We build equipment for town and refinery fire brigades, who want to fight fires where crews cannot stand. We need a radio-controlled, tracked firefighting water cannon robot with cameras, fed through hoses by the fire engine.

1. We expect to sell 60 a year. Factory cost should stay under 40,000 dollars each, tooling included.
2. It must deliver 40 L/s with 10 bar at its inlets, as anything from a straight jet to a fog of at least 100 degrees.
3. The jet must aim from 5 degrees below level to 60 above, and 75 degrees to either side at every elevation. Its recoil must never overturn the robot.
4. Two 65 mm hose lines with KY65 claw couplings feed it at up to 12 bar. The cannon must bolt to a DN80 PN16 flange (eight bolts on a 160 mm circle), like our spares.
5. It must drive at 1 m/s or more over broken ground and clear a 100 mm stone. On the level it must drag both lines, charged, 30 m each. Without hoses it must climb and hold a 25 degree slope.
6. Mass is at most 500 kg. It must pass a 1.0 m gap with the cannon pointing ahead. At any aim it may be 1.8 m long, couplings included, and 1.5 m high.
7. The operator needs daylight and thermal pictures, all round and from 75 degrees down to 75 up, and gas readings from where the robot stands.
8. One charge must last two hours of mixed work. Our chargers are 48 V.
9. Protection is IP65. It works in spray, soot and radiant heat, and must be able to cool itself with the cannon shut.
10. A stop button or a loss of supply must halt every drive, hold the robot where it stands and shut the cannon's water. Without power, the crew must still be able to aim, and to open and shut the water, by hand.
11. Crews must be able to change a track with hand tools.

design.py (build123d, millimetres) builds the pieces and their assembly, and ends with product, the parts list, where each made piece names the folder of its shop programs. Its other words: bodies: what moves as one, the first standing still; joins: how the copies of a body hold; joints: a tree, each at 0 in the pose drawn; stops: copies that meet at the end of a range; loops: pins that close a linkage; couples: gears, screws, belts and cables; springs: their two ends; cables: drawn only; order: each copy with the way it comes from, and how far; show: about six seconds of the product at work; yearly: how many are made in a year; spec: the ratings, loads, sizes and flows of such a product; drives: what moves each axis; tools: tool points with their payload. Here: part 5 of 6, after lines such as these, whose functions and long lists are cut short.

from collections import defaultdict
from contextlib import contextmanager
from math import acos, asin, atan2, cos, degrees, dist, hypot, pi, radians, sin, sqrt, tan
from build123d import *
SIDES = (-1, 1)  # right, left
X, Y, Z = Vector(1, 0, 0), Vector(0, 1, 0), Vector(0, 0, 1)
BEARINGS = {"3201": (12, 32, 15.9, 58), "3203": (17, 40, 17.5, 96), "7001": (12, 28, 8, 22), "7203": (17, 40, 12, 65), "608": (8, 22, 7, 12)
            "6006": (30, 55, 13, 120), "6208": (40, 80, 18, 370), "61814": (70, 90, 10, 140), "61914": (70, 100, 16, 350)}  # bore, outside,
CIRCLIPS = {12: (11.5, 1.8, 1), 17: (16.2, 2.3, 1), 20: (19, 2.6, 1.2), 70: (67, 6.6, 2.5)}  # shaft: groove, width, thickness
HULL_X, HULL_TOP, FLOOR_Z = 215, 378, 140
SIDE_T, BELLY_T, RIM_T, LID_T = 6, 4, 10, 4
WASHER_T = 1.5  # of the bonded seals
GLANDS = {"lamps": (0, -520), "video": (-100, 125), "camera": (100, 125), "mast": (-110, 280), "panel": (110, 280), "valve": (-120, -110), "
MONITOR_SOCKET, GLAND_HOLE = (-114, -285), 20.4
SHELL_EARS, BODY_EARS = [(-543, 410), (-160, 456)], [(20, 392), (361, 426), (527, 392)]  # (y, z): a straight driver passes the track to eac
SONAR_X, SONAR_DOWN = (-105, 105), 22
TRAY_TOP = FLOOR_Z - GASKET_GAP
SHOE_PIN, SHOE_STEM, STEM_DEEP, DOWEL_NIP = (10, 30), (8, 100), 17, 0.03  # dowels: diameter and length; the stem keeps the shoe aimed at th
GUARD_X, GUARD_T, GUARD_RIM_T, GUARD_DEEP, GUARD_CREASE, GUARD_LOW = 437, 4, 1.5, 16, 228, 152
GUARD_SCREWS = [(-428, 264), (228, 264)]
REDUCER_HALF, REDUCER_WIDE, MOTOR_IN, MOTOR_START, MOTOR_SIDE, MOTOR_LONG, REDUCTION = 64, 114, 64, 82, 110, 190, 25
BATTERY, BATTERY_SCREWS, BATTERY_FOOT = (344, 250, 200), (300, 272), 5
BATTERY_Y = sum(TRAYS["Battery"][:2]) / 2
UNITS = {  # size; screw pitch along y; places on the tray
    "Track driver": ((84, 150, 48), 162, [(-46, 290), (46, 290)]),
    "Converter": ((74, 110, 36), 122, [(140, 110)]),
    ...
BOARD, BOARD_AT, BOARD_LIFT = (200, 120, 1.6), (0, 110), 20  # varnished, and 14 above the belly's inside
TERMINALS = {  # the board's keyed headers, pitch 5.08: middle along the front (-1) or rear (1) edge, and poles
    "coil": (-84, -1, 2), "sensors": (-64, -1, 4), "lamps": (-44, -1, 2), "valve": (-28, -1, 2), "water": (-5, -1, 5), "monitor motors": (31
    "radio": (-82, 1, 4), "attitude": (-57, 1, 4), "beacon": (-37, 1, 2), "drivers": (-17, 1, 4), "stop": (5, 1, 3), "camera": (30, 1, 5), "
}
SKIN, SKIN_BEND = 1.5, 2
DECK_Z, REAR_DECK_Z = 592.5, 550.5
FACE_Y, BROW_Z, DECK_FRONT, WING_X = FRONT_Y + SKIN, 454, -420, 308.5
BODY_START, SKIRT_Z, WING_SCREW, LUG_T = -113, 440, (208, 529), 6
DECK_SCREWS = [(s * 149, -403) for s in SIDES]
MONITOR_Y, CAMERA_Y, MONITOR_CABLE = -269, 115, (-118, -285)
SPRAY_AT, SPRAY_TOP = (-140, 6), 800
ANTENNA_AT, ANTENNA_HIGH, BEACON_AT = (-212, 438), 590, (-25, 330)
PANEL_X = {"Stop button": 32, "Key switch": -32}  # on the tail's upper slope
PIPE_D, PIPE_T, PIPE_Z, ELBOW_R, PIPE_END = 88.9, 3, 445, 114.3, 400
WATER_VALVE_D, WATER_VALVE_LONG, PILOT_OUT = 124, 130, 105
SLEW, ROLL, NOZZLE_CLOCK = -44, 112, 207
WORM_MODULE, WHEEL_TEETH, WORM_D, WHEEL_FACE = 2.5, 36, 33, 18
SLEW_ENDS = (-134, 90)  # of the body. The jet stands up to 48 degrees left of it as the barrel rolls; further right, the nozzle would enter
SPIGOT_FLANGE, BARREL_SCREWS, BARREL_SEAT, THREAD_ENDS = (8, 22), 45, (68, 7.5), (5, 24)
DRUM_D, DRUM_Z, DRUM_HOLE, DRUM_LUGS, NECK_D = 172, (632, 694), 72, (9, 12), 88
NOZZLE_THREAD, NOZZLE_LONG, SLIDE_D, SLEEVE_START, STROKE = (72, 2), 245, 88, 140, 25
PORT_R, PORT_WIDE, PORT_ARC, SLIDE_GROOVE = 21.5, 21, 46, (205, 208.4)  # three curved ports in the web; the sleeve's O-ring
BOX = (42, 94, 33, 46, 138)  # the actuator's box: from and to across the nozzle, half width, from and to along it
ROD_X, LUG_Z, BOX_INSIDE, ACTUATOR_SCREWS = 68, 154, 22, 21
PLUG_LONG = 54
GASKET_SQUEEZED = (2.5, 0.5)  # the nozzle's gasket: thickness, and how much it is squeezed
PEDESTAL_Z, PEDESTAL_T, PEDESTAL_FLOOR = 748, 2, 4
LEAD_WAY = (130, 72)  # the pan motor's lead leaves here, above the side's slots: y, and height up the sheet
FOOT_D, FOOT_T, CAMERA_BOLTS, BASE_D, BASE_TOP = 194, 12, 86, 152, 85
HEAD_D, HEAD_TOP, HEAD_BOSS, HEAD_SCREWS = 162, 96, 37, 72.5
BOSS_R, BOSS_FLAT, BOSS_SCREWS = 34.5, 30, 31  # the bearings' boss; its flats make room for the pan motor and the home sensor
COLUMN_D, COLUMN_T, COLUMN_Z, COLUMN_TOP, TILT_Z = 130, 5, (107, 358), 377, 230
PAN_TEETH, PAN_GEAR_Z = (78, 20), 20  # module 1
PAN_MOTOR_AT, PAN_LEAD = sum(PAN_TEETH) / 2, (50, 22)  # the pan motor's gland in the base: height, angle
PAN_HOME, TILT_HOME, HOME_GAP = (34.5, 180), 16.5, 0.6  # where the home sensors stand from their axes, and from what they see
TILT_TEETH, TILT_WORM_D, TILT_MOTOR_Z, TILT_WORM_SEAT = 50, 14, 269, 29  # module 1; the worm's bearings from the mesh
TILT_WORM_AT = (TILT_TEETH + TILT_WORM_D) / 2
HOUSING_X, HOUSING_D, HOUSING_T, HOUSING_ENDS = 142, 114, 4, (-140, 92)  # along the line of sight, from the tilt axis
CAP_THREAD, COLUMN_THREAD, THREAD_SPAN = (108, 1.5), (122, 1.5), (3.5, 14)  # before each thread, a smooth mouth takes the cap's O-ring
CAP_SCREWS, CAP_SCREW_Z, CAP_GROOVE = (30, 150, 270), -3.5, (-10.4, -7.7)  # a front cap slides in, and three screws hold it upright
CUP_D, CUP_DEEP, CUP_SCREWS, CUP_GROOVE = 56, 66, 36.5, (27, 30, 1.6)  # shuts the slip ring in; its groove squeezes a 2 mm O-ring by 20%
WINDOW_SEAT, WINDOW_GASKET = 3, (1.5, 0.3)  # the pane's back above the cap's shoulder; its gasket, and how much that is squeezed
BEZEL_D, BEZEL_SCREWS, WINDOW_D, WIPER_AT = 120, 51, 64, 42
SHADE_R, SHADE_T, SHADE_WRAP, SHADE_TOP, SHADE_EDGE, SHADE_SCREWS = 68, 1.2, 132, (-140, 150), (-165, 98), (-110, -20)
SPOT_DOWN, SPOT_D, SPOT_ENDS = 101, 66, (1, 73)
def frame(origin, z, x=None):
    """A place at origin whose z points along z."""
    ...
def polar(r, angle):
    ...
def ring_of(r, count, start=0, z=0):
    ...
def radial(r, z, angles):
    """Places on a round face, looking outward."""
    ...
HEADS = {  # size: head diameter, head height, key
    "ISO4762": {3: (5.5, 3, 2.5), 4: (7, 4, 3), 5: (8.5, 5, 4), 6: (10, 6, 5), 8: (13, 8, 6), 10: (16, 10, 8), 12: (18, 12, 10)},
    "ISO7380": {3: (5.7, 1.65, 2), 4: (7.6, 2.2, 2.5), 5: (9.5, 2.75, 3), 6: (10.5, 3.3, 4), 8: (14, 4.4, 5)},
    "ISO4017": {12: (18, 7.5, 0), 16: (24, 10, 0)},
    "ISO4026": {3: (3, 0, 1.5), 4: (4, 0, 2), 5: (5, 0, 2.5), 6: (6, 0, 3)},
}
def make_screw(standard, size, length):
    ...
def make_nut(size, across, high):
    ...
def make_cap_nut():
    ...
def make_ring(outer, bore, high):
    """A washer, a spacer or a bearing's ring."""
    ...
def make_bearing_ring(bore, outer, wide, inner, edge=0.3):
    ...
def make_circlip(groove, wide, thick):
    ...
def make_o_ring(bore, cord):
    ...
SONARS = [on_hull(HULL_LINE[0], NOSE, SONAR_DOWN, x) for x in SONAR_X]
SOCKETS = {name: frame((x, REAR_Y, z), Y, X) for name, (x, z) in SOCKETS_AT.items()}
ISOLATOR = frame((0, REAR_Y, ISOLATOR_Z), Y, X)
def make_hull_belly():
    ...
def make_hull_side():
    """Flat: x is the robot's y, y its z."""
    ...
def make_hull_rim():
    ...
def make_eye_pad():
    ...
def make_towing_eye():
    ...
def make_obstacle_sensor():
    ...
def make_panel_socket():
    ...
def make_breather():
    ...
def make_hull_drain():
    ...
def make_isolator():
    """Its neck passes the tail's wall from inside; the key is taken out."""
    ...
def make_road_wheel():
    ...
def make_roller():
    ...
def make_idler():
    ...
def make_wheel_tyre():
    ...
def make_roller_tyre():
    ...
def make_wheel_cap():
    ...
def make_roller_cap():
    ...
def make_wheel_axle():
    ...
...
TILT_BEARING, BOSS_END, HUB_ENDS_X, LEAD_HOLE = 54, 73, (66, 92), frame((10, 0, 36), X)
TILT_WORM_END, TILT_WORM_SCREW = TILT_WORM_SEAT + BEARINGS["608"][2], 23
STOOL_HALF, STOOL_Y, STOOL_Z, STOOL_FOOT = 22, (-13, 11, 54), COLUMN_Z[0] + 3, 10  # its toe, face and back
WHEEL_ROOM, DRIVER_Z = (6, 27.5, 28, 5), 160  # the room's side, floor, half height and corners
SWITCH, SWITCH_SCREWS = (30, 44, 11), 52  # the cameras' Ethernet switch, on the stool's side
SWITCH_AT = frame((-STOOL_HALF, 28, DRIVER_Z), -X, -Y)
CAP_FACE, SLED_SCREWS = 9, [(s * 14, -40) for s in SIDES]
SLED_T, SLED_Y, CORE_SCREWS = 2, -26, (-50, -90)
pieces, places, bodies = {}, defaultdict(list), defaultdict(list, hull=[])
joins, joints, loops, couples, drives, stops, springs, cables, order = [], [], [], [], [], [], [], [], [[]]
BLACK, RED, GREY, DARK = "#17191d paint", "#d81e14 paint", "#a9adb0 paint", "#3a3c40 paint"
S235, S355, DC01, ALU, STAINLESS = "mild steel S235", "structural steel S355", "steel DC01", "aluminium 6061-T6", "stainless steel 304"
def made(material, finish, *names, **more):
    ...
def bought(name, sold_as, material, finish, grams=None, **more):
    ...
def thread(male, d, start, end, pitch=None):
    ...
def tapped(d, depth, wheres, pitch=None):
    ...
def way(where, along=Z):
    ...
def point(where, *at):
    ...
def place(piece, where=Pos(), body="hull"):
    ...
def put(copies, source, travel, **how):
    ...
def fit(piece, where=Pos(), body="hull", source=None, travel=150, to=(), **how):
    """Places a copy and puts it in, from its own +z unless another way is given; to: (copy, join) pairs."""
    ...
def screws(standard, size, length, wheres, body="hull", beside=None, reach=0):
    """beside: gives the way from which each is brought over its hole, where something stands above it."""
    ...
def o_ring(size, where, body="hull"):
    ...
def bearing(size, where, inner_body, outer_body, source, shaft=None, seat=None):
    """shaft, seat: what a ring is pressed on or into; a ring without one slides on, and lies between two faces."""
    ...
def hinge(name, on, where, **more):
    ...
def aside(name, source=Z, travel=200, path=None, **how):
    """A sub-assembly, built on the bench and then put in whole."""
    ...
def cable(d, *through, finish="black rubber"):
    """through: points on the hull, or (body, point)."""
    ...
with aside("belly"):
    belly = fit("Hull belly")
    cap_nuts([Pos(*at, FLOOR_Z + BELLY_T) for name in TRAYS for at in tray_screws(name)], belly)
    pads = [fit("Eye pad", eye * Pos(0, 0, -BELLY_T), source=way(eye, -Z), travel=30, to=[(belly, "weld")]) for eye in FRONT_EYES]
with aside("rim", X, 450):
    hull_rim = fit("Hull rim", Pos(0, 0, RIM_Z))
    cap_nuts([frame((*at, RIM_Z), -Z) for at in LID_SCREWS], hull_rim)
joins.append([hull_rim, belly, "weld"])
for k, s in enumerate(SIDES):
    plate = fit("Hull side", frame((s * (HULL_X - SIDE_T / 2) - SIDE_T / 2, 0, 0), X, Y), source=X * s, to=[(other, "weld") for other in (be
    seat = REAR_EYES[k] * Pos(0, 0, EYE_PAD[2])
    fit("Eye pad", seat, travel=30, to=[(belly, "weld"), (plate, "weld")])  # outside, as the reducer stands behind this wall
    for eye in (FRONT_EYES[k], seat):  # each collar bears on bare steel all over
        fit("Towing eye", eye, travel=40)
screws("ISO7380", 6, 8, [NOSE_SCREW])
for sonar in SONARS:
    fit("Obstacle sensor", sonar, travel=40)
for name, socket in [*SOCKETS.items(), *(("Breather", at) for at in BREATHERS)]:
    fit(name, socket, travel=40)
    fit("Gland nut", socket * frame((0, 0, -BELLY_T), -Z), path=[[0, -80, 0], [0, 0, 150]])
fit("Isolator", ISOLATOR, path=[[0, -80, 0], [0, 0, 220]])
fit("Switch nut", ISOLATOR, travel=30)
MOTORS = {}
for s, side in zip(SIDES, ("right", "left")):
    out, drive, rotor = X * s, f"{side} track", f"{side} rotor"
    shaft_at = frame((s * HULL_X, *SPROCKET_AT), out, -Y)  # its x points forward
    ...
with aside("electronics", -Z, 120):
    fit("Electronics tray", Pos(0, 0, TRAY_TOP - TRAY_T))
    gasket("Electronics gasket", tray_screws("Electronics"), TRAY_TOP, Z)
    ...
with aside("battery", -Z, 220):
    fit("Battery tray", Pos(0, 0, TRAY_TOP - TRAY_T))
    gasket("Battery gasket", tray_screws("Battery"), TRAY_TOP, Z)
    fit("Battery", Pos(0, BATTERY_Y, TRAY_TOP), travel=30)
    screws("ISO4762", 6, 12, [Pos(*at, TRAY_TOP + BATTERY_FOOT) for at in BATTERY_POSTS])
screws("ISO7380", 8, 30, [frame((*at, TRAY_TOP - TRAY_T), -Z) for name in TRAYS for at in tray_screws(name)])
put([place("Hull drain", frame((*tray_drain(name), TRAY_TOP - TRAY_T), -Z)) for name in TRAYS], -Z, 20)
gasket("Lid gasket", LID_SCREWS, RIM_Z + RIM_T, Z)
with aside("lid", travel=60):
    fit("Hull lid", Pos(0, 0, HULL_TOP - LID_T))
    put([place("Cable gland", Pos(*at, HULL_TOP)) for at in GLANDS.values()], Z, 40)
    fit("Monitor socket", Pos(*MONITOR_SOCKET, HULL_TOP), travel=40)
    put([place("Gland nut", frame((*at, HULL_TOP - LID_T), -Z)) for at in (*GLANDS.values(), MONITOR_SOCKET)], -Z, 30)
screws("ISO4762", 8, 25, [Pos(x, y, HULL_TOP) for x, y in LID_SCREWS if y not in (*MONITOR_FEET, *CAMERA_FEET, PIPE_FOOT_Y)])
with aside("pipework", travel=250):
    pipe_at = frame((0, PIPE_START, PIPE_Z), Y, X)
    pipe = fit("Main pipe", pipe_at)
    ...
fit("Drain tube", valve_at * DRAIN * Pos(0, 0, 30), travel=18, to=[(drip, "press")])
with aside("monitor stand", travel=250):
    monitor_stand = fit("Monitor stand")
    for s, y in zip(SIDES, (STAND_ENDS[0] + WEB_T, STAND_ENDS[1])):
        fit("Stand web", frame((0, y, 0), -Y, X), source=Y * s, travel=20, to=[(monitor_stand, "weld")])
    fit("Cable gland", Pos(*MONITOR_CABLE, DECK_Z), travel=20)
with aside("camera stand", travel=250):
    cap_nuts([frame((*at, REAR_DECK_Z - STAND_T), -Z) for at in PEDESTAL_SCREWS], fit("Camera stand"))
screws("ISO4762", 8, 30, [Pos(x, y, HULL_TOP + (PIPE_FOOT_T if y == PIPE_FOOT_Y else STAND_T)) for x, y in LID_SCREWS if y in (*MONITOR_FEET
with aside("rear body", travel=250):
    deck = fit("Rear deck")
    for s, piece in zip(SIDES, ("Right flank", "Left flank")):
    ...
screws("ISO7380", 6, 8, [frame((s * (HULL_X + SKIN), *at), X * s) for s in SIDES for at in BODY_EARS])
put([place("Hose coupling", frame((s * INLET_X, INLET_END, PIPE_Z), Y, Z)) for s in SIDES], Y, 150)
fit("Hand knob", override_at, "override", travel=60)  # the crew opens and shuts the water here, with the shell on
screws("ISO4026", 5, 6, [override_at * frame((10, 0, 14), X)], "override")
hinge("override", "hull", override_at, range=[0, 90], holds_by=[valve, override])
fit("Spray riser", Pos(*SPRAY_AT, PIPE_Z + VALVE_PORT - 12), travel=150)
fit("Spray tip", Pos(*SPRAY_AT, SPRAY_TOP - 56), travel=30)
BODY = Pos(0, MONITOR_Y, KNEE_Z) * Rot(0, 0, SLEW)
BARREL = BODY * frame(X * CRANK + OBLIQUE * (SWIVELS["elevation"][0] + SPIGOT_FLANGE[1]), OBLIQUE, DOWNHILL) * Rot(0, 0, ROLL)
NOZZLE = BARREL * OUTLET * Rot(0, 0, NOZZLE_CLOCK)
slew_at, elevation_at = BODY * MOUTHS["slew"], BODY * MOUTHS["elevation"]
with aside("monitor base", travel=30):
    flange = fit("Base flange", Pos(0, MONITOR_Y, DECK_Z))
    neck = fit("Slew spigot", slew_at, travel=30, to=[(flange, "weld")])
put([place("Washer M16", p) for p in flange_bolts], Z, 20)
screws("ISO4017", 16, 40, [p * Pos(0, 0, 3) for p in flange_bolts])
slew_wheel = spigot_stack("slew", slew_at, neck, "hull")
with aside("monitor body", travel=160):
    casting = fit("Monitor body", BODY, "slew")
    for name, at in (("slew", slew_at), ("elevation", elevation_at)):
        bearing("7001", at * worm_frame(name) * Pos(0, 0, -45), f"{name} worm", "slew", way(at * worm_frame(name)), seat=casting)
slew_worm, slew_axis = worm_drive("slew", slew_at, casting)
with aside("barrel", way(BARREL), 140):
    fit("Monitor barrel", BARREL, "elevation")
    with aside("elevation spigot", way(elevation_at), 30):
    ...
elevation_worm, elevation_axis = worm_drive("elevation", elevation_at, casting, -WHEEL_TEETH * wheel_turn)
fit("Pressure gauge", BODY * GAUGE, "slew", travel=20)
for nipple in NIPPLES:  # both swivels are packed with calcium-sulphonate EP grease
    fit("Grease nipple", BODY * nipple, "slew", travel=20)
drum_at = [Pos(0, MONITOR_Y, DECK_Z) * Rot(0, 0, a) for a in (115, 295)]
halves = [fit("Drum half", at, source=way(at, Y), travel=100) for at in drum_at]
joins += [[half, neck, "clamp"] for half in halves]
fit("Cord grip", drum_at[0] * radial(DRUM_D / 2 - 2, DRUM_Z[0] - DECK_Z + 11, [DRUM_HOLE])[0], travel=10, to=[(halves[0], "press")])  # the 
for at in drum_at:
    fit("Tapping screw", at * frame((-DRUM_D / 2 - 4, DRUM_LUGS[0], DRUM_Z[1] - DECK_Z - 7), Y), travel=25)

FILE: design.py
with aside("nozzle", way(NOZZLE), 40):
    fit("Nozzle body", NOZZLE, "elevation")
    fit("Nozzle gasket", NOZZLE * Pos(0, 0, THREAD_ENDS[1] - GASKET_SQUEEZED[1] / 2), "elevation", way(NOZZLE, -Z), 40)
    o_ring("84x2.5", NOZZLE * Pos(0, 0, sum(SLIDE_GROOVE) / 2), "elevation")
    box_at = NOZZLE * frame((BOX[0], 0, 0), X, Y)
    fit("Actuator box", box_at, "elevation", travel=30)
    screws("ISO4762", 5, 10, [box_at * Pos(y, z, 5) for y, z in BOX_SCREWS], "elevation")
    fit("Small gland", box_at * BOX_GLAND, "elevation", travel=15)
    fit("Box cap", box_at * LEDGE_CAP, "elevation", travel=12)
    screws("ISO7380", 4, 8, [box_at * LEDGE_SCREW], "elevation")
    actuator_at = NOZZLE * Pos(ROD_X, 0, BOX[4] - BOX_WALL)
    actuator = [place("Actuator case", actuator_at, "elevation"), place("Actuator rod", actuator_at, "pattern")]
    put(actuator, way(box_at), 60)
    screws("ISO7380", 4, 12, [actuator_at * Pos(0, s * ACTUATOR_SCREWS / 2, BOX_WALL) for s in SIDES], "elevation")
    fit("Actuator cover", box_at * Pos(0, 0, BOX_HIGH), "elevation", travel=20)
    screws("ISO7380", 4, 10, [box_at * Pos(y, z, BOX_HIGH + 3) for y, z in COVER_SCREWS], "elevation")
    with aside("sleeve", way(NOZZLE), 100):
        fit("Nozzle sleeve", NOZZLE, "pattern")
        fit("Sleeve lug", NOZZLE * frame((54, 0, LUG_Z), X, Z), "pattern", travel=20)
    fit("Lock nut M6", NOZZLE * Pos(ROD_X, 0, LUG_Z + 8), "pattern", path=[way(NOZZLE, Z * 7.5), way(NOZZLE, X * 50)])
    fit("Baffle stem", NOZZLE, "elevation", travel=200)
    fit("Nozzle baffle", NOZZLE * Pos(0, 0, BAFFLE_Z), "elevation", travel=60)
    screws("ISO4762", 8, 20, [NOZZLE * Pos(0, 0, BAFFLE_Z + 9)], "elevation")

# A full straight jet recoils with 1.6 kN, on a line 896 mm above the floor. The water valve's spring pilot never lets more than 1.0 MPa through, whatever the engine gives.
# From the monitor's encoders, the inclinometer, the pressure transmitter and the track drivers' torque the controller throttles it, so that the weight outweighs recoil and hose drag 1.2 times at every aim and slope:
#   on level ground with slack hoses 0.95 MPa at 10 degrees down, and the full pressure from 5 degrees below level up (1504 N m against the weight's 1805)
#   dragging two charged 30 m lines (1.34 kN at 445 mm, 600 N m) 0.58 MPa at 10 degrees down, 0.63 MPa level (900 + 600 N m), 0.69 MPa at 10 degrees up, and the full pressure from 32 up
# The drag is the tracks' pull less recoil and slope; its last value stands while the robot is braked. The drivers cap their torque at what the rule leaves, so a snagged hose stops the robot at once, before the valve has moved
# If the hull heels 5 degrees further with the water on, or a sensor, the processor or the supply fails, the tracks stop and the valve shuts; its hand override gives 0.45 MPa, for the knobs, once the crew has drawn the hoses slack
# Interlock: the body enters the last 6 degrees to the right and the last 26 to the left only with the cameras level or looking down, which keeps the sunshades 12 mm from the actuator box and the elevation knob at every pan
hinge("slew", "hull", BODY, range=[SLEW_ENDS[0] - SLEW, SLEW_ENDS[1] - SLEW])
hinge("elevation", "slew", BARREL, range=[-ROLL, 180 - ROLL])  # half a roll takes the jet from the cone's lowest line to its highest: 10 degrees down to 70 up
joints.append({"name": "pattern", "type": "slide", "on": "elevation", "moves": "pattern", "at": point(NOZZLE), "axis": way(NOZZLE), "range": [0, STROKE]})
drives.append({"joint": "pattern", "by": actuator, "rated": 500, "peak": 700, "speed": 6})
for name, axis, wheel, worm in (("slew", slew_axis, slew_wheel, slew_worm), ("elevation", elevation_axis, elevation_wheel, elevation_worm)):
    hinge(f"{name} worm", "slew", axis)
    couples.append({"follows": f"{name} worm", "drive": name, "ratio": WHEEL_TEETH, "between": [worm, wheel]})

# Pedestal
made(DC01, GREY, "Pedestal hood", "Pedestal side")
made(S235, GREY, "Pedestal floor", "Pedestal ring")
bought("Gas detector", "four-gas detector module 24 V 2 W, RS-485, with temperature and humidity, behind a membrane, IP66", "plastic", "black plastic", 220)
with aside("pedestal", travel=60):
    hood_copy = fit("Pedestal hood")
    fit("Pedestal ring", Pos(0, CAMERA_Y, PEDESTAL_Z - PEDESTAL_T - 8), source=-Z, travel=220, to=[(hood_copy, "weld")])
    walls = [fit("Pedestal side", side_plane(s).location * Pos(0, 0, min(s, 0) * PEDESTAL_T), source=X * s, travel=30, to=[(hood_copy, "weld")]) for s in SIDES]
    fit("Pedestal floor", Pos(0, 0, PEDESTAL_FOOT), source=-Z, travel=30, to=[(other, "weld") for other in (hood_copy, *walls)])
screws("ISO4762", 8, 20, [Pos(*at, PEDESTAL_FOOT + PEDESTAL_FLOOR) for at in PEDESTAL_SCREWS])
fit("Gas detector", Pos(0, DETECTOR_Y, PEDESTAL_FOOT + PEDESTAL_FLOOR), travel=220)
screws("ISO4762", 3, 6, [Pos(s * 32, DETECTOR_Y, PEDESTAL_FOOT + PEDESTAL_FLOOR + 3) for s in SIDES])
lead_way = side_plane(1).location * Pos(*LEAD_WAY, PEDESTAL_T)
fit("Lead bush", lead_way, travel=10, to=[(walls[1], "press")])  # keeps the pan motor's lead off the sheet's edge

# Camera
MAST, POLISHED = Pos(0, CAMERA_Y, PEDESTAL_Z), "polished stainless steel"
TILT = MAST * frame((0, 0, TILT_Z), X, -Z)  # its x points down, at the set screws
TILT_ENDS = {s: MAST * frame((0, 0, TILT_Z), X * s, -Z) for s in SIDES}
SIGHTS = {s: MAST * frame((s * HOUSING_X, 0, TILT_Z), -Y, X) for s in SIDES}
cap_thread = lambda size: [thread(True, size[0], (0, 0, -3), (0, 0, -12), size[1])]
made(STAINLESS, POLISHED, "Camera base", threads=tapped(10, 7, [BASE_GLAND], 1))
made(ALU, "#1c1d20 anodised", "Slip ring cup", threads=tapped(20, 8, [frame((0, 0, -CUP_DEEP), -Z)]))
made(STAINLESS, POLISHED, "Camera foot", "Pan head", "Pan spindle", "Daylight cap", "Thermal cap", "Tilt boss", "Housing hub", "Daylight bezel", "Thermal bezel", "Window grid", "Sunshade")
made(STAINLESS, POLISHED, "Camera column", threads=[thread(False, COLUMN_THREAD[0], *((0, 0, COLUMN_Z[1] - depth) for depth in THREAD_SPAN), COLUMN_THREAD[1])])
made(STAINLESS, POLISHED, "Column cap", threads=cap_thread(COLUMN_THREAD))
made(STAINLESS, POLISHED, "Rear cap", threads=cap_thread(CAP_THREAD))
made(STAINLESS, POLISHED, "Daylight housing", "Thermal housing", threads=[thread(False, CAP_THREAD[0], *((0, 0, HOUSING_ENDS[0] + depth) for depth in THREAD_SPAN), CAP_THREAD[1])])
made(STAINLESS, "stainless steel", "Camera sled")
made(STAINLESS, "stainless steel", "Pan plate", threads=tapped(5, 3, [Pos(*polar(*PAN_HOME))], 0.5))
made(ALU, "aluminium", "Tilt stool", threads=tapped(5, STOOL_HALF - WHEEL_ROOM[0], [frame((STOOL_HALF, TILT_HOME, TILT_Z), X)], 0.5))
made("stainless steel 303", "stainless steel", "Tilt shaft", "Tilt worm", "Pan pinion")
made(ALU, "aluminium", "Pan spacer")
made("brass C360", "brass", "Pan gear")
made("phosphor bronze", "bronze", "Tilt wheel")
made("silicone", "black rubber", "Window gasket")
PAN_MOTOR, TILT_MOTOR = "geared stepper motor 36 mm, 24 V 0.6 A, 50:1, 1.6 N m, with driver and home input", "hybrid stepper motor 42 x 40, 1.2 A, 0.42 N m, with through holes"
SLIP_RING, WIPER, SPOT = "capsule slip ring 22 mm, 12 ways, 2 A, with Ethernet", "wiper gear motor 16 mm, 24 V 0.2 A, 0.2 N m, sealed M8 nose, knurled shaft", "flameproof LED spot lamp 24 V 6 W, M12 stem"
bought("Pan motor case", PAN_MOTOR, "steel", "zinc steel", 210, threads=tapped(3, 6, [frame((0, s * 13.5, 0), -Z) for s in SIDES]))
bought("Pan motor shaft", PAN_MOTOR, "steel", "steel", 8)
bought("Tilt motor case", TILT_MOTOR, "steel", BLACK, 276)
bought("Tilt motor shaft", TILT_MOTOR, "steel", "steel", 7)
bought("Tilt driver", "stepper driver module 24 V 2 A, RS-485, with home input and wiper output", "plastic", "#1f5c2e plastic", 25)
bought("Ethernet switch", "three-port Ethernet switch module 100 Mbit/s, 24 V 1 W, with keyed plugs that pass the supply on", "plastic", "#1f5c2e plastic", 20)
bought("Home sensor", "inductive proximity switch M5 x 0.5, 20 long, 24 V, 1 mm on all metals", STAINLESS, "stainless steel", 4, threads=[thread(True, 5, (0, 0, 0), (0, 0, 20), 0.5)])
bought("Sensor nut", "lock nut M5 x 0.5, 7 across flats, stainless", STAINLESS, "stainless steel", 0.5, threads=[thread(False, 5, (0, 0, 0), (0, 0, 2), 0.5)])
bought("Tilt shim", "shim ring 17 x 21.8 x 1, picked in steps of 0.05, stainless", STAINLESS, "stainless steel", 1)
bought("Slip ring stator", SLIP_RING, "plastic", "black plastic", 25)
bought("Slip ring rotor", SLIP_RING, "plastic", "black plastic", 10)
bought("Pan seal", "rotary shaft seal {} x {} x {}, type AS, nbr".format(*PAN_SEAL), "rubber", "black rubber", 12)
bought("Tilt seal", "rotary shaft seal 25 x 42 x 7, type AS, nbr", "rubber", "black rubber", 13)
bought("Lead bush", "barbed cable bush for a 9 mm hole, bore 7.8, nylon", "PA6", "black plastic", 0.2)
bought("Daylight window", "stepped sight glass 72 x 12, toughened", "glass", "clear", 105)
bought("Thermal window", "germanium window 72 x 4.5, coated", "glass", "#8f9aa8 plastic", 98)
bought("Daylight core", "zoom block camera 30x, 24 V 5 W, Ethernet, with a switched lamp output", "aluminium", "black plastic", 300, threads=tapped(4, 8, [frame((0, SLED_Y, z), -Y) for z in CORE_SCREWS]))
bought("Thermal core", "thermal camera core 384 x 288, 24 V 3 W, Ethernet", "aluminium", "black plastic", 220, threads=tapped(4, 8, [frame((0, SLED_Y, z), -Y) for z in CORE_SCREWS]))
bought("Wiper motor", WIPER, "steel", "zinc steel", 35, threads=[thread(True, 8, (0, 0, 0), (0, 0, 12))])
bought("Wiper shaft", WIPER, "steel", "steel", 4)
bought("Wiper arm", "wiper arm with rubber blade, 70 mm, bore 4", "plastic", "black plastic", 4.5)
bought("Wiper blade", "wiper arm with rubber blade, 70 mm, bore 4", "rubber", "black rubber", 0.5)
bought("Shade post", f"round weld standoff, tapped M4, 8 x {SHADE_R - HOUSING_D // 2}, stainless 304", STAINLESS, "stainless steel", 3, threads=[thread(False, 4, (0, 0, 0), (0, 0, SHADE_R - HOUSING_D / 2))])
bought("Spot lamp", SPOT, STAINLESS, POLISHED, 650, threads=[thread(True, 12, (0, SPOT_DOWN - HOUSING_D / 2, sum(SPOT_ENDS) / 2), (0, SPOT_DOWN - HOUSING_D / 2 + 5, sum(SPOT_ENDS) / 2), 1)])
bought("Spot lens", SPOT, "glass", "clear", 12)


def sealed_cap(piece, ring, where, body):
    with aside(f"{piece.lower()} {len(places[piece]) + 1}", way(where), 30):
        fit(piece, where, body)
        o_ring(ring, where * Pos(0, 0, -1.5), body)


with aside("camera", travel=120):
    with aside("column"):
        spindle = fit("Pan spindle", MAST, "pan")
        column = fit("Camera column", MAST, "pan", travel=30, to=[(spindle, "weld")])
        bosses = [fit("Tilt boss", TILT_ENDS[s], "pan", travel=50, to=[(column, "weld")]) for s in SIDES]  # on a mandrel, which keeps them in line
        with aside("tilt drive", travel=270):
            stool = fit("Tilt stool", MAST, "pan")
            motor_at, worm_at = MAST * frame((0, TILT_WORM_AT, TILT_MOTOR_Z), -Z, -Y), MAST * frame((0, TILT_WORM_AT, TILT_Z), Z, -Y)
            with aside("tilt worm", travel=80):
                tilt_worm = fit("Tilt worm", worm_at, "tilt worm")
                for z, source in ((-TILT_WORM_END, -Z), (TILT_WORM_SEAT, Z)):
                    _, outer = bearing("608", worm_at * Pos(0, 0, z), "tilt worm", "pan", source, tilt_worm)
                    joins.append([outer, stool, "glue"])  # retaining compound, so that no ring creeps in the aluminium
            fit("Tilt shim", worm_at * Pos(0, 0, TILT_WORM_END), "pan", travel=20)
            tilt_motor = [place("Tilt motor case", motor_at, "pan"), place("Tilt motor shaft", motor_at, "tilt worm")]
            put(tilt_motor, Z, 40)
            screws("ISO4762", 3, 45, [motor_at * frame((a * 15.5, b * 15.5, -40), -Z) for a in SIDES for b in SIDES], "pan")
            screws("ISO4026", 3, 4, [worm_at * frame((6, 0, TILT_WORM_SCREW), X)], "tilt worm")
            driver_at, tilt_home = MAST * frame((0, STOOL_Y[1], DRIVER_Z), -Y, X), MAST * frame((4 + HOME_GAP, TILT_HOME, TILT_Z), X)
            fit("Tilt driver", driver_at, "pan", travel=50)
            screws("ISO4762", 3, 8, [driver_at * Pos(0, s * 20, 3) for s in SIDES], "pan")
            fit("Ethernet switch", MAST * SWITCH_AT, "pan", travel=30)
            screws("ISO4762", 3, 8, [MAST * SWITCH_AT * Pos(0, s * SWITCH_SCREWS / 2, 3) for s in SIDES], "pan")
            fit("Home sensor", tilt_home, "pan", travel=30)
            fit("Sensor nut", MAST * frame((STOOL_HALF, TILT_HOME, TILT_Z), X), "pan", travel=20)
        screws("ISO4762", 5, 16, [MAST * Pos(x, y, STOOL_Z + STOOL_FOOT) for x, y in STOOL_SCREWS], "pan")
        wheel_at = TILT * Rot(0, 0, 180)
        tilt_wheel = fit("Tilt wheel", wheel_at, "tilt", path=[[0, -18, 0], [0, 0, 170]])
        with aside("tilt shaft", X, 200):
            tilt_shaft = fit("Tilt shaft", TILT, "tilt")
            fit("Lead bush", TILT * LEAD_HOLE, "tilt", travel=10, to=[(tilt_shaft, "press")])
        for s, boss in zip(SIDES, bosses):
            inner, _ = bearing("6004", TILT_ENDS[s] * Pos(0, 0, TILT_BEARING), "tilt", "pan", X * s, seat=boss)
            joins.append([inner, tilt_shaft, "glue"])  # retaining compound
            fit("Tilt seal", TILT_ENDS[s] * frame((0, 0, BOSS_END), -Z), "pan", X * s, 40, [(boss, "press")])
        screws("ISO4026", 5, 6, [wheel_at * frame((15, 0, -10), X)], "tilt")
        sealed_cap("Column cap", "119x2", MAST * Pos(0, 0, COLUMN_Z[1]), "pan")
    with aside("pan head", -Z, 100):
        head = fit("Pan head", MAST)
        o_ring("134x2", MAST * Pos(0, 0, BASE_SEALS[1]))
        fit("Pan seal", MAST * Pos(0, 0, HEAD_TOP - 0.5) * Rot(180, 0, 0), source=Z, travel=20, to=[(head, "press")])
        bearing("6006", MAST * Pos(0, 0, PAN_BEARINGS[1]), "pan", "hull", -Z, spindle, head)
        fit("Pan spacer", MAST, source=-Z, travel=60)
        bearing("6006", MAST * Pos(0, 0, PAN_BEARINGS[0]), "pan", "hull", -Z, spindle, head)
        with aside("pan drive", -Z, 60):
            fit("Pan plate", MAST * Pos(0, 0, HEAD_BOSS))
            pan_home = MAST * Pos(*polar(*PAN_HOME), PAN_GEAR_Z + 10 + HEADS["ISO7380"][3][1] + HOME_GAP)
            fit("Home sensor", pan_home, travel=30)
            fit("Sensor nut", MAST * Pos(*polar(*PAN_HOME), HEAD_BOSS), travel=30)
            motor_at, meshed = MAST * Pos(PAN_MOTOR_AT, 0, HEAD_BOSS), Rot(0, 0, 180 / PAN_TEETH[1])
            pinion_at = MAST * Pos(PAN_MOTOR_AT, 0, PAN_GEAR_Z + 3.5) * meshed
            pan_motor = [place("Pan motor case", motor_at), place("Pan motor shaft", motor_at * meshed, "pan pinion")]
            put(pan_motor, Z, 30)
            screws("ISO7380", 3, 8, [motor_at * frame((0, s * 13.5, -3), -Z) for s in SIDES])
            pinion = fit("Pan pinion", pinion_at, "pan pinion", -Z, 30)
            screws("ISO4026", 4, 5, [pinion_at * frame((7.5, 0, -4), X)], "pan pinion")
        screws("ISO7380", 3, 8, [MAST * frame(p.position, -Z) for p in ring_of(BOSS_SCREWS, 6, 30, HEAD_BOSS - 3)])
    gear_at = MAST * Pos(0, 0, PAN_GEAR_Z + 4)
    with aside("pan gear", -Z, 40):
        pan_gear = fit("Pan gear", gear_at, "pan")
        screws("ISO7380", 3, 6, [gear_at * Pos(*polar(*PAN_HOME), 6)], "pan")
    screws("ISO4026", 4, 8, [gear_at * frame((17, 0, -4), X)], "pan")
    fit("Circlip 20", MAST * Pos(0, 0, 14.8), "pan", in_place="opened")
    fit("Camera base", MAST, source=-Z, travel=100)
    fit("Small gland", MAST * BASE_GLAND, travel=15)
    screws("ISO4762", 4, 16, [MAST * p for p in ring_of(HEAD_SCREWS, 6, 30, HEAD_TOP)])
    with aside("camera foot", -Z, 30):
        fit("Camera foot", MAST)
        o_ring("134x2", MAST * Pos(0, 0, BASE_SEALS[0]))
    slip_ring = [place("Slip ring stator", MAST), place("Slip ring rotor", MAST, "pan")]
    put(slip_ring, -Z, 40)
    joins.append([slip_ring[1], spindle, "press"])  # it only turns its own brushes
    screws("ISO4762", 3, 8, [MAST * frame(p.position, -Z) for p in ring_of(17.5, 3, 0, -2.5)])
    with aside("slip ring cup", -Z, 50):
        fit("Slip ring cup", MAST)
        o_ring("54x2", MAST * Pos(0, 0, -CUP_GROOVE[2] / 2))
        fit("Cable gland", MAST * frame((0, 0, -CUP_DEEP), -Z), travel=20)
    screws("ISO4762", 4, 10, [MAST * frame(p.position, -Z) for p in ring_of(CUP_SCREWS, 4, 45, -5)])
screws("ISO4762", 8, 35, [MAST * p for p in ring_of(CAMERA_BOLTS, 4, 45, 2 * FOOT_T)], beside=lambda w: (w.position.X, w.position.Y - CAMERA_Y, 0))
for s, kind in zip(SIDES, ("Daylight", "Thermal")):
    sight, end = SIGHTS[s], TILT_ENDS[s]
    front = sight * Pos(0, 0, HOUSING_ENDS[1])
    with aside(f"{kind.lower()} camera", X * s, 40):
        tube = fit(f"{kind} housing", sight, "tilt")
        fit("Housing hub", end, "tilt", X * -s, 30, [(tube, "weld")])
        for z in SHADE_SCREWS:
            fit("Shade post", sight * frame((0, HOUSING_D / 2, z), Y), "tilt", travel=20, to=[(tube, "weld")])
        with aside(f"{kind.lower()} front", -Y, 160):
            fit(f"{kind} cap", front, "tilt")
            o_ring("105x2", front * Pos(0, 0, sum(CAP_GROOVE) / 2), "tilt")
            inside = front * Pos(0, 0, -12)
            with aside(f"{kind.lower()} sled", Y, 30):
                fit("Camera sled", inside, "tilt")
                fit(f"{kind} core", inside, "tilt", Z, 30)
                screws("ISO7380", 4, 8, [inside * frame((0, SLED_Y - SLED_T, z), -Y) for z in CORE_SCREWS], "tilt")
            screws("ISO7380", 4, 8, [inside * frame((x, y, -SLED_T), -Z) for x, y in SLED_SCREWS], "tilt")
            fit("Window gasket", front * Pos(0, 0, WINDOW_SEAT - WINDOW_GASKET[0] + WINDOW_GASKET[1] / 2), "tilt", travel=20)
            fit(f"{kind} window", front * Pos(0, 0, WINDOW_SEAT), "tilt", travel=20)
            if s > 0:
                fit("Window grid", front * Pos(0, 0, 7.5), "tilt", travel=20)
            fit(f"{kind} bezel", front * Pos(0, 0, CAP_FACE), "tilt", travel=20)
            screws("ISO7380", 4, 8, [front * p for p in ring_of(BEZEL_SCREWS - 3, 6, 0, CAP_FACE + 3)], "tilt")
            if s < 0:
                wiper_at = inside * Pos(0, WIPER_AT, 0)
                wiper = [place("Wiper motor", wiper_at, "tilt"), place("Wiper shaft", wiper_at, "wiper")]
                put(wiper, Y, 50)
                arm_at = front * Pos(0, WIPER_AT, CAP_FACE + 6) * Rot(0, 0, 38)
                wiper_arm = [place("Wiper arm", arm_at, "wiper"), place("Wiper blade", arm_at, "wiper")]
                put(wiper_arm, -Y, 20)
                joins.append([wiper_arm[0], wiper[1], "press"])
        screws("ISO7380", 3, 8, [front * p for p in radial(HOUSING_D / 2, CAP_SCREW_Z, CAP_SCREWS)], "tilt")
        sealed_cap("Rear cap", "105x2", sight * frame((0, 0, HOUSING_ENDS[0]), -Z), "tilt")
        fit("Sunshade", sight, "tilt", Z, 70)
        screws("ISO4762", 4, 8, [sight * frame((0, SHADE_R + SHADE_T, z), Y) for z in SHADE_SCREWS], "tilt")
        if s < 0:
            spot_at = sight * Pos(0, -SPOT_DOWN, 0)
            put([place("Spot lamp", spot_at, "tilt"), place("Spot lens", spot_at * Pos(0, 0, SPOT_ENDS[1] - 8), "tilt")], -Z, 20)
    screws("ISO4026", 6, 10, [end * frame((19, 0, 80), X)], "tilt")
hinge("pan", "hull", MAST)
hinge("pan pinion", "hull", MAST * Pos(PAN_MOTOR_AT, 0, 0))
hinge("tilt", "pan", TILT, range=[-90, 90])
hinge("tilt worm", "pan", worm_at)
hinge("wiper", "tilt", wiper_at, range=[-76, 0])
couples.append({"follows": "pan pinion", "drive": "pan", "ratio": -PAN_TEETH[0] / PAN_TEETH[1], "between": [pinion, pan_gear]})
couples.append({"follows": "tilt worm", "drive": "tilt", "ratio": -TILT_TEETH, "between": [tilt_worm, tilt_wheel]})
drives.append({"joint": "pan", "by": pan_motor, "rated": 5.5, "peak": 6, "speed": 40})
drives.append({"joint": "tilt", "by": tilt_motor, "rated": 6, "peak": 8, "speed": 30})  # 0.42 N m x 50 x 0.4 at a standstill
drives.append({"joint": "wiper", "by": wiper, "rated": 0.2, "peak": 0.4, "speed": 90})

# Side guards
for s, piece in zip(SIDES, ("Right guard", "Left guard")):
    with aside(piece.lower(), X * s, 60):
        guard = fit(piece)
        fit("Guard rim", frame((s * (GUARD_X - GUARD_T - GUARD_DEEP / 2) - GUARD_DEEP / 2, 0, 0), X, Y), source=X * -s, travel=40, to=[(guard, "weld")])
    screws("ISO7380", 6, 16, [frame((s * GUARD_X, *at), X * s) for at in GUARD_SCREWS])

with aside("shell", path=[[0, 0, 85], [0, -950, 0]]):
    top = fit("Shell top")
    for piece in ("Right well", "Left well"):
        fit(piece, source=-Z, travel=60, to=[(top, "weld")])
    pods = [fit("Lamp pod", lamp, travel=160, to=[(top, "weld")]) for lamp in LAMPS]
    with aside("shell face", -Y, 40):
        face = fit("Shell face", frame((0, FACE_Y, 0), -Y, X))
        for lamp in LAMPS:
            fit("Lamp ring", lamp * Pos(0, 0, -6), source=Y, travel=20, to=[(face, "weld")])
    joins += [[face, other, "weld"] for other in (top, *pods)]
    for s, pod, piece in zip(SIDES, pods, ("Right wing", "Left wing")):
        fit("Shell cheek", frame((s * (HULL_X + SKIN / 2) - SKIN / 2, 0, 0), X, Y), source=-Z, travel=250, to=[(other, "weld") for other in (top, pod, face)])
        fit(piece, source=X * s, travel=120, to=[(top, "weld")])
    for lamp in LAMPS:
        headlight = [place("Headlight body", lamp), place("Headlight lens", lamp)]
        put(headlight, Y, 30)
        joins.append([*headlight, "glue"])  # the lens comes bonded to its seat
        screws("ISO4762", 4, 10, [lamp * frame(p.position, -Z) for p in ring_of(62.5, 3, 90, -11)])
screws("ISO7380", 6, 8, [frame((s * (HULL_X + SKIN), *at), X * s) for s in SIDES for at in SHELL_EARS] + [frame((s * (WING_X + SKIN), *WING_SCREW), X * s) for s in SIDES])
screws("ISO4762", 6, 8, [Pos(*at, DECK_Z + SKIN) for at in DECK_SCREWS])

# Supply rails, drivers and cables
# 48 V, 150 A peak: battery - 125 A time-lag fuse - isolator in the tail - contactor - both track drivers, in 25 mm2 (red; black back to the battery)
# 48 V, 9 A: isolator - 10 A fuse - key switch - converter. 48 V, 25 A: charging socket - 30 A fuse - battery
# 24 V, 25 A: converter - controller board, which makes its own 5 V and 3.3 V. Every supply lead that leaves the board has a fuse of its own, so a burnt lead costs only what it feeds
# 24 V drive rail, 13 A: 24 V - the board's stop relay - the monitor's three motors, the camera's motors and the water valve's pilot
# Stop button: its first contact lies in series with the coils of the contactor and the stop relay, its second feeds the track drivers' safe-torque-off inputs.
#   Pressed, it takes the power from every drive without the processor; the brakes close and the water valve shuts, while radio, cameras and cooling spray stay on
# Track motors, 48 V 100 A peak: one driver each, by a phase cable, an encoder cable and a brake cable (24 V 1 A); the drivers hang on the board's CAN bus
# Brakes of a dead robot: 24 V from outside, through the release socket in the tail and its diodes, open both for towing
# Slew and elevation gear motors (drive rail, 5 A each): their own drivers, on RS-485. Pattern actuator (drive rail, 1 A): the board's H-bridge; its potentiometer: an analogue input. All share the monitor cable, which plugs into the lid
# Water valve (drive rail, 0.5 A), headlights (1.8 A), beacon (0.2 A), spray valve (0.4 A): the board's low-side switches. Pressure transmitter: an analogue input. Obstacle sensors: 24 V inputs
# Pan motor, and through the slip ring the tilt driver and wiper (drive rail, 1.5 A); gas detector (24 V): RS-485 from the board. Each home sensor goes to its axis's driver
# Both cameras and the spot lamp (24 V 0.7 A): each camera's lead ends on the Ethernet switch in the column, whose third port goes through the slip ring to the radio; the daylight camera switches the lamp
#   The ring's 12 ways: Ethernet 4, RS-485 2, drive rail 2, camera supply 1, return 3
# Radio (24 V 0.4 A): CAN from the board, Ethernet from the cameras' switch, coaxial cable to the antenna. Inclinometer (24 V): CAN
# Leads inside the hull have slack to let the trays down, and are tied into looms; they run here the shortest way
LIVE, SIGNAL, LOOM_Z = "red rubber", "grey rubber", 348


def terminal(name, across=0):
    """Out of one of the board's headers, and up."""
    x, edge, _ = TERMINALS[name]
    x, y, z = BOARD_AT[0] + x + across, BOARD_AT[1] + edge * BOARD[1] / 2, TRAY_TOP + BOARD_LIFT + BOARD[2] + 4
    return [(x, y, z), (x, y + edge * 12, z + 8), (x, y + edge * 18, z + 60)]


def port(name, dx, dy, k=0, rise=40):
    """Out of the top of a unit on the tray."""
    (_, _, high), _, spots = UNITS[name]
    return [(spots[k][0] + dx, spots[k][1] + dy, TRAY_TOP + high + up) for up in (0, rise)]


def through(gland, dx=0, dy=0):
    x, y = GLANDS[gland]
    return [(x + dx, y + dy, HULL_TOP + z) for z in (-20, 0, 34)]


def on(body, where, *spots):
    return [(body, point(where, *spot)) for spot in spots]


socket_y, socket_z = BATTERY_Y + BATTERY[1] / 2 + 16, TRAY_TOP + 120
cable(11, (-50, socket_y, socket_z), (-50, socket_y + 45, socket_z - 10), *port("Fuse holder", 0, -22)[::-1], finish=LIVE)
cable(11, *port("Fuse holder", 0, 22, rise=60), (-30, 110, 312), (-14, 400, 305), *on("hull", ISOLATOR, (-14, 0, -90), (-14, 0, -BELLY_T - 45)), finish=LIVE)
cable(11, *on("hull", ISOLATOR, (14, 0, -BELLY_T - 45), (14, 0, -90)), (14, 400, 305), (-10, 130, 330), (-85, 25, 305), *port("Contactor", 12, 8)[::-1], finish=LIVE)
cable(11, *port("Contactor", -12, 8), (-120, 60, 275), (-80, 170, 275), *port("Track driver", -25, -62)[::-1], finish=LIVE)
cable(11, *port("Track driver", -8, -62), (0, 228, 270), *port("Track driver", -25, -62, 1)[::-1], finish=LIVE)
cable(11, (-120, socket_y, socket_z), (-120, socket_y + 45, socket_z + 15), (-90, 60, 300), (-45, 180, 295), *port("Track driver", 9, -50, rise=60)[::-1])
cable(11, *port("Track driver", 26, -50), (12, 243, 270), *port("Track driver", -8, -50, 1)[::-1])
cable(8, *on("hull", SOCKETS["Charging socket"], (0, 0, -22), (0, -10, -90)), (20, 200, 340), (100, 20, 290), *port("Branch fuses", -11, 15, rise=50)[::-1])
cable(8, *port("Branch fuses", -11, -15), (105, -70, 255), (100, socket_y + 25, socket_z), (100, socket_y - 16, socket_z))
cable(4, *port("Contactor", 20, -8, rise=35), (30, -50, 255), (125, -50, 245), *port("Branch fuses", 11, -15)[::-1], finish=LIVE)
cable(4, *port("Branch fuses", 11, 15, rise=70), (110, 70, 315), (95, 230, LOOM_Z), *through("panel", -4), (60, 400, 515), (PANEL_X["Key switch"] + 4, 585, 505), point(on_tail(PANEL_X["Key switch"] + 4), 0, 0, -40), finish=LIVE)
cable(4, point(on_tail(PANEL_X["Key switch"] - 4), 0, 0, -40), (PANEL_X["Key switch"] - 4, 580, 512), (55, 395, 525), *through("panel", 2, -3.5)[::-1], (110, 215, 338), (118, 160, 305), *port("Converter", 20, -45)[::-1], finish=LIVE)
cable(4, *port("Converter", 20, 45), (115, 165, 240), (80, 200, 248), *port("Track driver", 26, -62, 1)[::-1])

cable(7, *port("Converter", -20, 45), *terminal("supply")[::-1], finish=LIVE)
cable(4, *terminal("stop"), (60, 215, 310), *through("panel", 2, 3.5), (85, 410, 512), (PANEL_X["Stop button"], 585, 505), point(on_tail(PANEL_X["Stop button"]), 0, 0, -40), finish=SIGNAL)
cable(4, *terminal("coil"), *port("Contactor", 0, -16, rise=25)[::-1], finish=SIGNAL)
cable(5, *terminal("drivers"), *port("Track driver", 30, -68, rise=20)[::-1], finish=SIGNAL)
cable(5, *port("Track driver", 0, 65, rise=25), *port("Track driver", 0, 65, 1, 25)[::-1], finish=SIGNAL)
cable(5, *terminal("radio"), *port("Radio", 20, 30)[::-1], finish=SIGNAL)
cable(4, *terminal("attitude"), (-30, 150, 235), (25, 30, 230), *port("Inclinometer", 0, 10)[::-1], finish=SIGNAL)
cable(5, *port("Radio", -20, 30), (-125, 160, 300), (-115, 200, 335), *through("mast", -3), (-150, 360, 470), *[(*ANTENNA_AT, REAR_DECK_Z + z) for z in (-40, SKIN - 12)])
cable(5, *terminal("beacon"), (-70, 200, 320), *through("mast", 3), (-85, 305, 480), *[(*BEACON_AT, REAR_DECK_Z + z) for z in (-25, SKIN)])
for k, (s, side) in enumerate(zip(SIDES, ("right", "left"))):
    motor_at, socket = MOTORS[side], MOTOR_SIDE / 2 + 7
    cable(12, *port("Track driver", 0, 52, k, 60), (s * 60, 320, 300), *on("hull", motor_at, (s * 60, socket, -145), (s * 20, socket, -145)), finish="orange rubber")
    cable(6, *port("Track driver", s * 25, 52, k, 50), (s * 75, 290, 290), *on("hull", motor_at, (s * 50, socket, -168), (s * 20, socket, -168)), finish=SIGNAL)
    cable(5, *port("Track driver", s * 34, -68, k, 35), *on("hull", motor_at, (s * 70, 0, -MOTOR_LONG - 30), (s * 51.5, 0, -MOTOR_LONG - 30)))
    cable(4, *on("hull", SOCKETS["Release socket"], (3 * s, 0, -22), (3 * s, 0, -70)), (s * 45, 330, 325), *on("hull", motor_at, (s * 80, 0, -MOTOR_LONG - 15), (s * 51.5, 0, -MOTOR_LONG - 15)))
    cable(5, *terminal("lamps", 2.5 * s), (3 * s, -100, LOOM_Z), (3 * s, -470, LOOM_Z), *through("lamps", 3 * s), *on("hull", LAMPS[k], (-s * 70, -36, -120), (-s * 25, -22, -108), (0, 0, -85), (0, 0, -62)))
    cable(4, *terminal("sensors", 5 * s), (SONAR_X[k] - 20, -100, LOOM_Z), (SONAR_X[k] - 20, -470, LOOM_Z), *on("hull", SONARS[k], (0, 0, -50), (0, 0, -24)), finish=SIGNAL)
cable(6, *terminal("valve"), (-90, -70, 330), *through("valve"), *[(SPRAY_AT[0], SPRAY_AT[1] - y, PIPE_Z) for y in (85, 60)])
cable(6, *terminal("water"), (110, -50, 320), *through("water"), *on("hull", valve_at, (PILOT_OUT + 22, 4, WATER_VALVE_LONG / 2), (PILOT_OUT, 0, WATER_VALVE_LONG / 2)))

# The monitor cable leaves the deck beside the flange, and rolls in a loop between drum and collar as the monitor slews
for name, d, dx, finish in (("monitor motors", 8, -5, "black rubber"), ("monitor signals", 6, 5, SIGNAL)):
    x, y = MONITOR_SOCKET[0] + dx, MONITOR_SOCKET[1]
    cable(d, *terminal(name), (-40 + 2 * dx, -100, LOOM_Z), (x + dx, y + 50, LOOM_Z - 3), (x, y + 10, LOOM_Z - 2), (x, y, HULL_TOP - 22), finish=finish)
DRUM_LEAD = drum_at[0] * Rot(0, 0, DRUM_HOLE)
slack = lambda angle, z, r=76.5: (*polar(r, angle), z - DECK_Z)
cable(8, *[(*MONITOR_SOCKET, HULL_TOP + z) for z in (22, 60)], (*MONITOR_CABLE, DECK_Z - 20), (*MONITOR_CABLE, DECK_Z + 28),
      *on("hull", DRUM_LEAD, slack(0, 641, 104), slack(0, 643, 84), slack(25, 642, 62), slack(60, 641, 70), slack(95, 641), slack(126, 641), slack(139, 648), slack(144, 665)),
      *on("slew", DRUM_LEAD, slack(139, 682), slack(126, 689), slack(100, 689), slack(74, 689), slack(58, 693), slack(49, 703)), *on("slew", slew_axis, (10, -36, 74), (8, -27, 82)))
cable(7, *on("slew", slew_axis, (0, -28, 130), (8, -44, 150), (40, -48, 175), (54, -25, 162)), *on("slew", elevation_axis, (50, 0, 100), (44, 0, 78), (28, 0, 70)))
plug_at = BARREL * PLUG
with aside("inline plug", way(plug_at, -X), 40):
    plug = fit("Inline plug", plug_at, "elevation")
    fit("Plug clip", plug_at * Pos(0, 0, CLIP_AT), "elevation", way(plug_at, -Z), 30, [(plug, "clamp")])
cable(5, *on("slew", slew_axis, (0, 28, 72), (0, 42, 58)), *on("slew", BODY, (-58, -46, -10), (-50, -62, 20)), *on("slew", elevation_at, (-90, -10, 42), (-78, -8, 2)), *on("elevation", plug_at, (0, 0, -25), (0, 0, 0)))
cable(5, *on("elevation", plug_at, (0, 0, PLUG_LONG), (0, 0, PLUG_LONG + 15)), *on("elevation", NOZZLE, (58, 0, -2), (ROD_X, 0, BOX[3] - 22), (ROD_X, 0, BOX[3] - 10), (ROD_X, 0, BOX[3] + 10), (ROD_X, 0, BOX[4] - BOX_WALL - 68)))

# Camera
rise = lambda dx, dy: [(60 + dx, 105 + dy, 505), *[(MAST_CABLE[0] + 2 * dx, MAST_CABLE[1] + 2 * dy, REAR_DECK_Z + z) for z in (-12, 20)]]
cable(6, *terminal("camera", -4), (60, 160, 310), *through("camera", -3), *rise(-3, 0), *on("hull", MAST, (3, -8, -125), (3, 0, -95), (3, 0, -60), (3, 0, -34)))
cable(6, *terminal("camera", 4), (70, 165, 310), *through("camera", 3, -2.5), *rise(3, -2.5), (45, 90, 600), *on("hull", lead_way, (0, 0, -24), (0, 0, -7), (0, 0, 3), (0, 0, 16)), (150, 142, 648), (138, 160, 750),
      *on("hull", MAST * BASE_GLAND, (-10, 0, 42), (0, 0, 18), (0, 0, -10)), *on("hull", MAST, (PAN_MOTOR_AT, 18, 55)))
cable(2.5, *on("hull", pan_home, (0, 0, 20), (-2, 4, 32)), *on("hull", MAST, (-32, 30, 70), (-10, 44, 70), (22, 40, 70), (PAN_MOTOR_AT - 6, 17, 70)))
cable(4, *terminal("gas"), (80, 170, 310), *through("camera", 3, 2.5), *rise(3, 2.5), (0, DETECTOR_Y - 22, PEDESTAL_FOOT + 45), finish=SIGNAL)
cable(6, *port("Radio", 0, -30), (-108, 115, 300), *through("video"), (-70, 115, 505), *[(MAST_CABLE[0] - 6, MAST_CABLE[1] + 9, REAR_DECK_Z + z) for z in (-14, 20)], *on("hull", MAST, (-5, -8, -125), (-3, 0, -95), (-3, 0, -60), (-3, 0, -34)), finish="blue rubber")
cable(4, *on("pan", MAST, (2.5, 0, 22), (2.5, 0, 100), (2.5, 0, 120), (5, -10, 134), (10, -12, 146), (10, 1, 152)))
switch_at = MAST * SWITCH_AT
switch_port = lambda along: on("pan", switch_at, (SWITCH[0] / 2 + 12, along, SWITCH[2] / 2), (SWITCH[0] / 2, along, SWITCH[2] / 2))
cable(4, *on("pan", MAST, (-2.5, 0, 22), (-2.5, 0, 100), (-2.5, 0, 120), (-8, -9, 134), (-21, -12, 144)), *switch_port(-13), finish="blue rubber")
cable(3, *on("pan", MAST, (16, 6, 150), (30, 10, 156), (32, 32, 190), (32, 32, 280), (21.2, TILT_WORM_AT, TILT_MOTOR_Z + 30)))
cable(2.5, *on("pan", tilt_home, (0, 0, 20)), *on("pan", MAST, (31, 24, 222), (28, 22, 190), (26, 8, 172), (16, 6, 168)))
bush_at = MAST * Pos(LEAD_HOLE.position.Z, 0, TILT_Z)
for s, core_long in zip(SIDES, (125, 100)):
    cable(3.5, *switch_port(7 + 6 * s)[::-1], *on("pan", MAST, (-12, -16, 168 + 5 * s), (12, -22, 174 + 4 * s), (30, -18, 186 + 2 * s)), *on("tilt", bush_at, (2 * s, 0, -24), (2 * s, 0, -6), (12 * s, 0, 0), (24 * s, 0, 0)),
          *on("tilt", MAST * Pos(0, 0, TILT_Z), (s * 80, 0, 0), (s * 92, 0, 0)),
          *on("tilt", SIGHTS[s], (-s * 38, 0, -15), (-s * 36, 0, -core_long + 70), (-s * 15, 0, -core_long + 58), (0, 0, -core_long + HOUSING_ENDS[1] - 12)), finish="blue rubber")
cable(2, *on("pan", MAST, (12, 1, 168), (18, -8, 174), (32, -8, 190)), *on("tilt", bush_at, (0, 2.6, -24), (0, 2.6, -5), (-10, 3, 0), (-24, 3, 0)), *on("tilt", MAST * Pos(0, 0, TILT_Z), (-80, 3, 0), (-92, 3, 0)),
      *on("tilt", SIGHTS[-1], (38, 12, 0), (30, 34, 8), (10, WIPER_AT, 22), (0, WIPER_AT, 36), (0, WIPER_AT, HOUSING_ENDS[1] - 46)))
cable(2.5, *on("tilt", SIGHTS[-1], (23, SLED_Y, 12), (23, -38, 22), (8, -42, 32), (0, 5 - HOUSING_D / 2, sum(SPOT_ENDS) / 2)))


def copies(piece, shape):
    return [where * shape for where in places[piece]]


if __name__ == "__main__":
    assembly = Compound(children=[
        *copies("Hull belly", make_hull_belly()),  # Hull belly
        *copies("Cap nut", make_cap_nut()),  # Cap nut
        *copies("Eye pad", make_eye_pad()),  # Eye pad
        *copies("Hull rim", make_hull_rim()),  # Hull rim
        *copies("Hull side", make_hull_side()),  # Hull side
        *copies("Towing eye", make_towing_eye()),  # Towing eye
        *copies("Obstacle sensor", make_obstacle_sensor()),  # Obstacle sensor
        *copies("Charging socket", make_panel_socket()),  # Charging socket
        *copies("Gland nut", make_nut(20, 24, 3.5)),  # Gland nut
        *copies("Breather", make_breather()),  # Breather
        *copies("Hull drain", make_hull_drain()),  # Hull drain
        *copies("Release socket", make_panel_socket()),  # Release socket
        *copies("Isolator", make_isolator()),  # Isolator
        *copies("Frame plate", make_frame_plate()),  # Frame plate
        *copies("Frame bar", make_frame_bar()),  # Frame bar
        *copies("Spring guide", make_spring_guide()),  # Spring guide
        *copies("Guide bush", make_guide_bush()),  # Guide bush
        *copies("End spring", make_end_spring()),  # End spring
        *copies("Arm spring", make_arm_spring()),  # Arm spring
        *copies("Buffer", make_buffer()),  # Buffer
        *copies("Nut M12", make_nut(12, 18, 10.8)),  # Nut M12
        *copies("Swing arm", make_swing_arm()),  # Swing arm
        *copies("Front arm", make_front_arm()),  # Front arm
        *copies("Shoe bush", make_shoe_bush()),  # Shoe bush
        *copies("Spring shoe", make_spring_shoe()),  # Spring shoe
        *copies("Shoe stem", make_dowel(*SHOE_STEM)),  # Shoe stem
        *copies("Shoe pin", make_dowel(*SHOE_PIN)),  # Shoe pin
        *copies("Ring buffer", make_ring_buffer()),  # Ring buffer
        *copies("Arm bush", make_arm_bush()),  # Arm bush
        *copies("Wheel axle", make_wheel_axle()),  # Wheel axle
        *copies("Roller axle", make_roller_axle()),  # Roller axle
        *copies("Frame pin", make_frame_pin()),  # Frame pin
        *copies("Idler carrier", make_idler_carrier()),  # Idler carrier
        *copies("Idler axle", make_idler_axle()),  # Idler axle
        *copies("Tension screw", make_tension_screw()),  # Tension screw
        *copies("Tension block", make_tension_block()),  # Tension block
        *copies("Tension nut", make_nut(12, 18, 6)),  # Tension nut
        *copies("Axle nut", make_nut(16, 24, 8)),  # Axle nut
        *copies("Guard post", make_guard_post()),  # Guard post
        *copies("Guard prop", make_guard_prop()),  # Guard prop
        *copies("Screw M10x20", make_screw("ISO4762", 10, 20)),  # Screw M10x20
        *copies("Road wheel", make_road_wheel()),  # Road wheel
        *copies("Wheel tyre", make_wheel_tyre()),  # Wheel tyre
        *copies("Bearing 3203 inner", make_bearing_ring(*BEARINGS["3203"][:3], inner=True)),  # Bearing 3203 inner
        *copies("Bearing 3203 outer", make_bearing_ring(*BEARINGS["3203"][:3], inner=False)),  # Bearing 3203 outer
        *copies("Circlip 17", make_circlip(*CIRCLIPS[17])),  # Circlip 17
        *copies("Wheel cap", make_wheel_cap()),  # Wheel cap
        *copies("Button screw M5x16", make_screw("ISO7380", 5, 16)),  # Button screw M5x16
        *copies("Roller", make_roller()),  # Roller
        *copies("Roller tyre", make_roller_tyre()),  # Roller tyre
        *copies("Bearing 3201 inner", make_bearing_ring(*BEARINGS["3201"][:3], inner=True)),  # Bearing 3201 inner
        *copies("Bearing 3201 outer", make_bearing_ring(*BEARINGS["3201"][:3], inner=False)),  # Bearing 3201 outer
        *copies("Circlip 12", make_circlip(*CIRCLIPS[12])),  # Circlip 12
        *copies("Roller cap", make_roller_cap()),  # Roller cap
        *copies("Button screw M4x16", make_screw("ISO7380", 4, 16)),  # Button screw M4x16
        *copies("Idler", make_idler()),  # Idler
        *copies("Frame spacer", make_frame_spacer()),  # Frame spacer
        *copies("Sealing washer M10", make_ring(16, 10.7, WASHER_T)),  # Sealing washer M10
        *copies("Screw M10x110", make_screw("ISO4762", 10, 110)),  # Screw M10x110
        *copies("Reducer case", make_reducer_case()),  # Reducer case
        *copies("Reducer output", make_reducer_output()),  # Reducer output
        *copies("Reducer input", make_reducer_input()),  # Reducer input
        *copies("Track motor stator", make_track_motor_stator()),  # Track motor stator
        *copies("Track motor rotor", make_track_motor_rotor()),  # Track motor rotor
        *copies("Screw M8x25", make_screw("ISO4762", 8, 25)),  # Screw M8x25
        *copies("Brake magnet", make_brake_magnet()),  # Brake magnet
        *copies("Brake disc", make_brake_disc()),  # Brake disc
        *copies("Screw M5x50", make_screw("ISO4762", 5, 50)),  # Screw M5x50
        *copies("Drive cartridge", make_drive_cartridge()),  # Drive cartridge
        *copies("O-ring 126x2", make_o_ring(126, 2)),  # O-ring 126x2
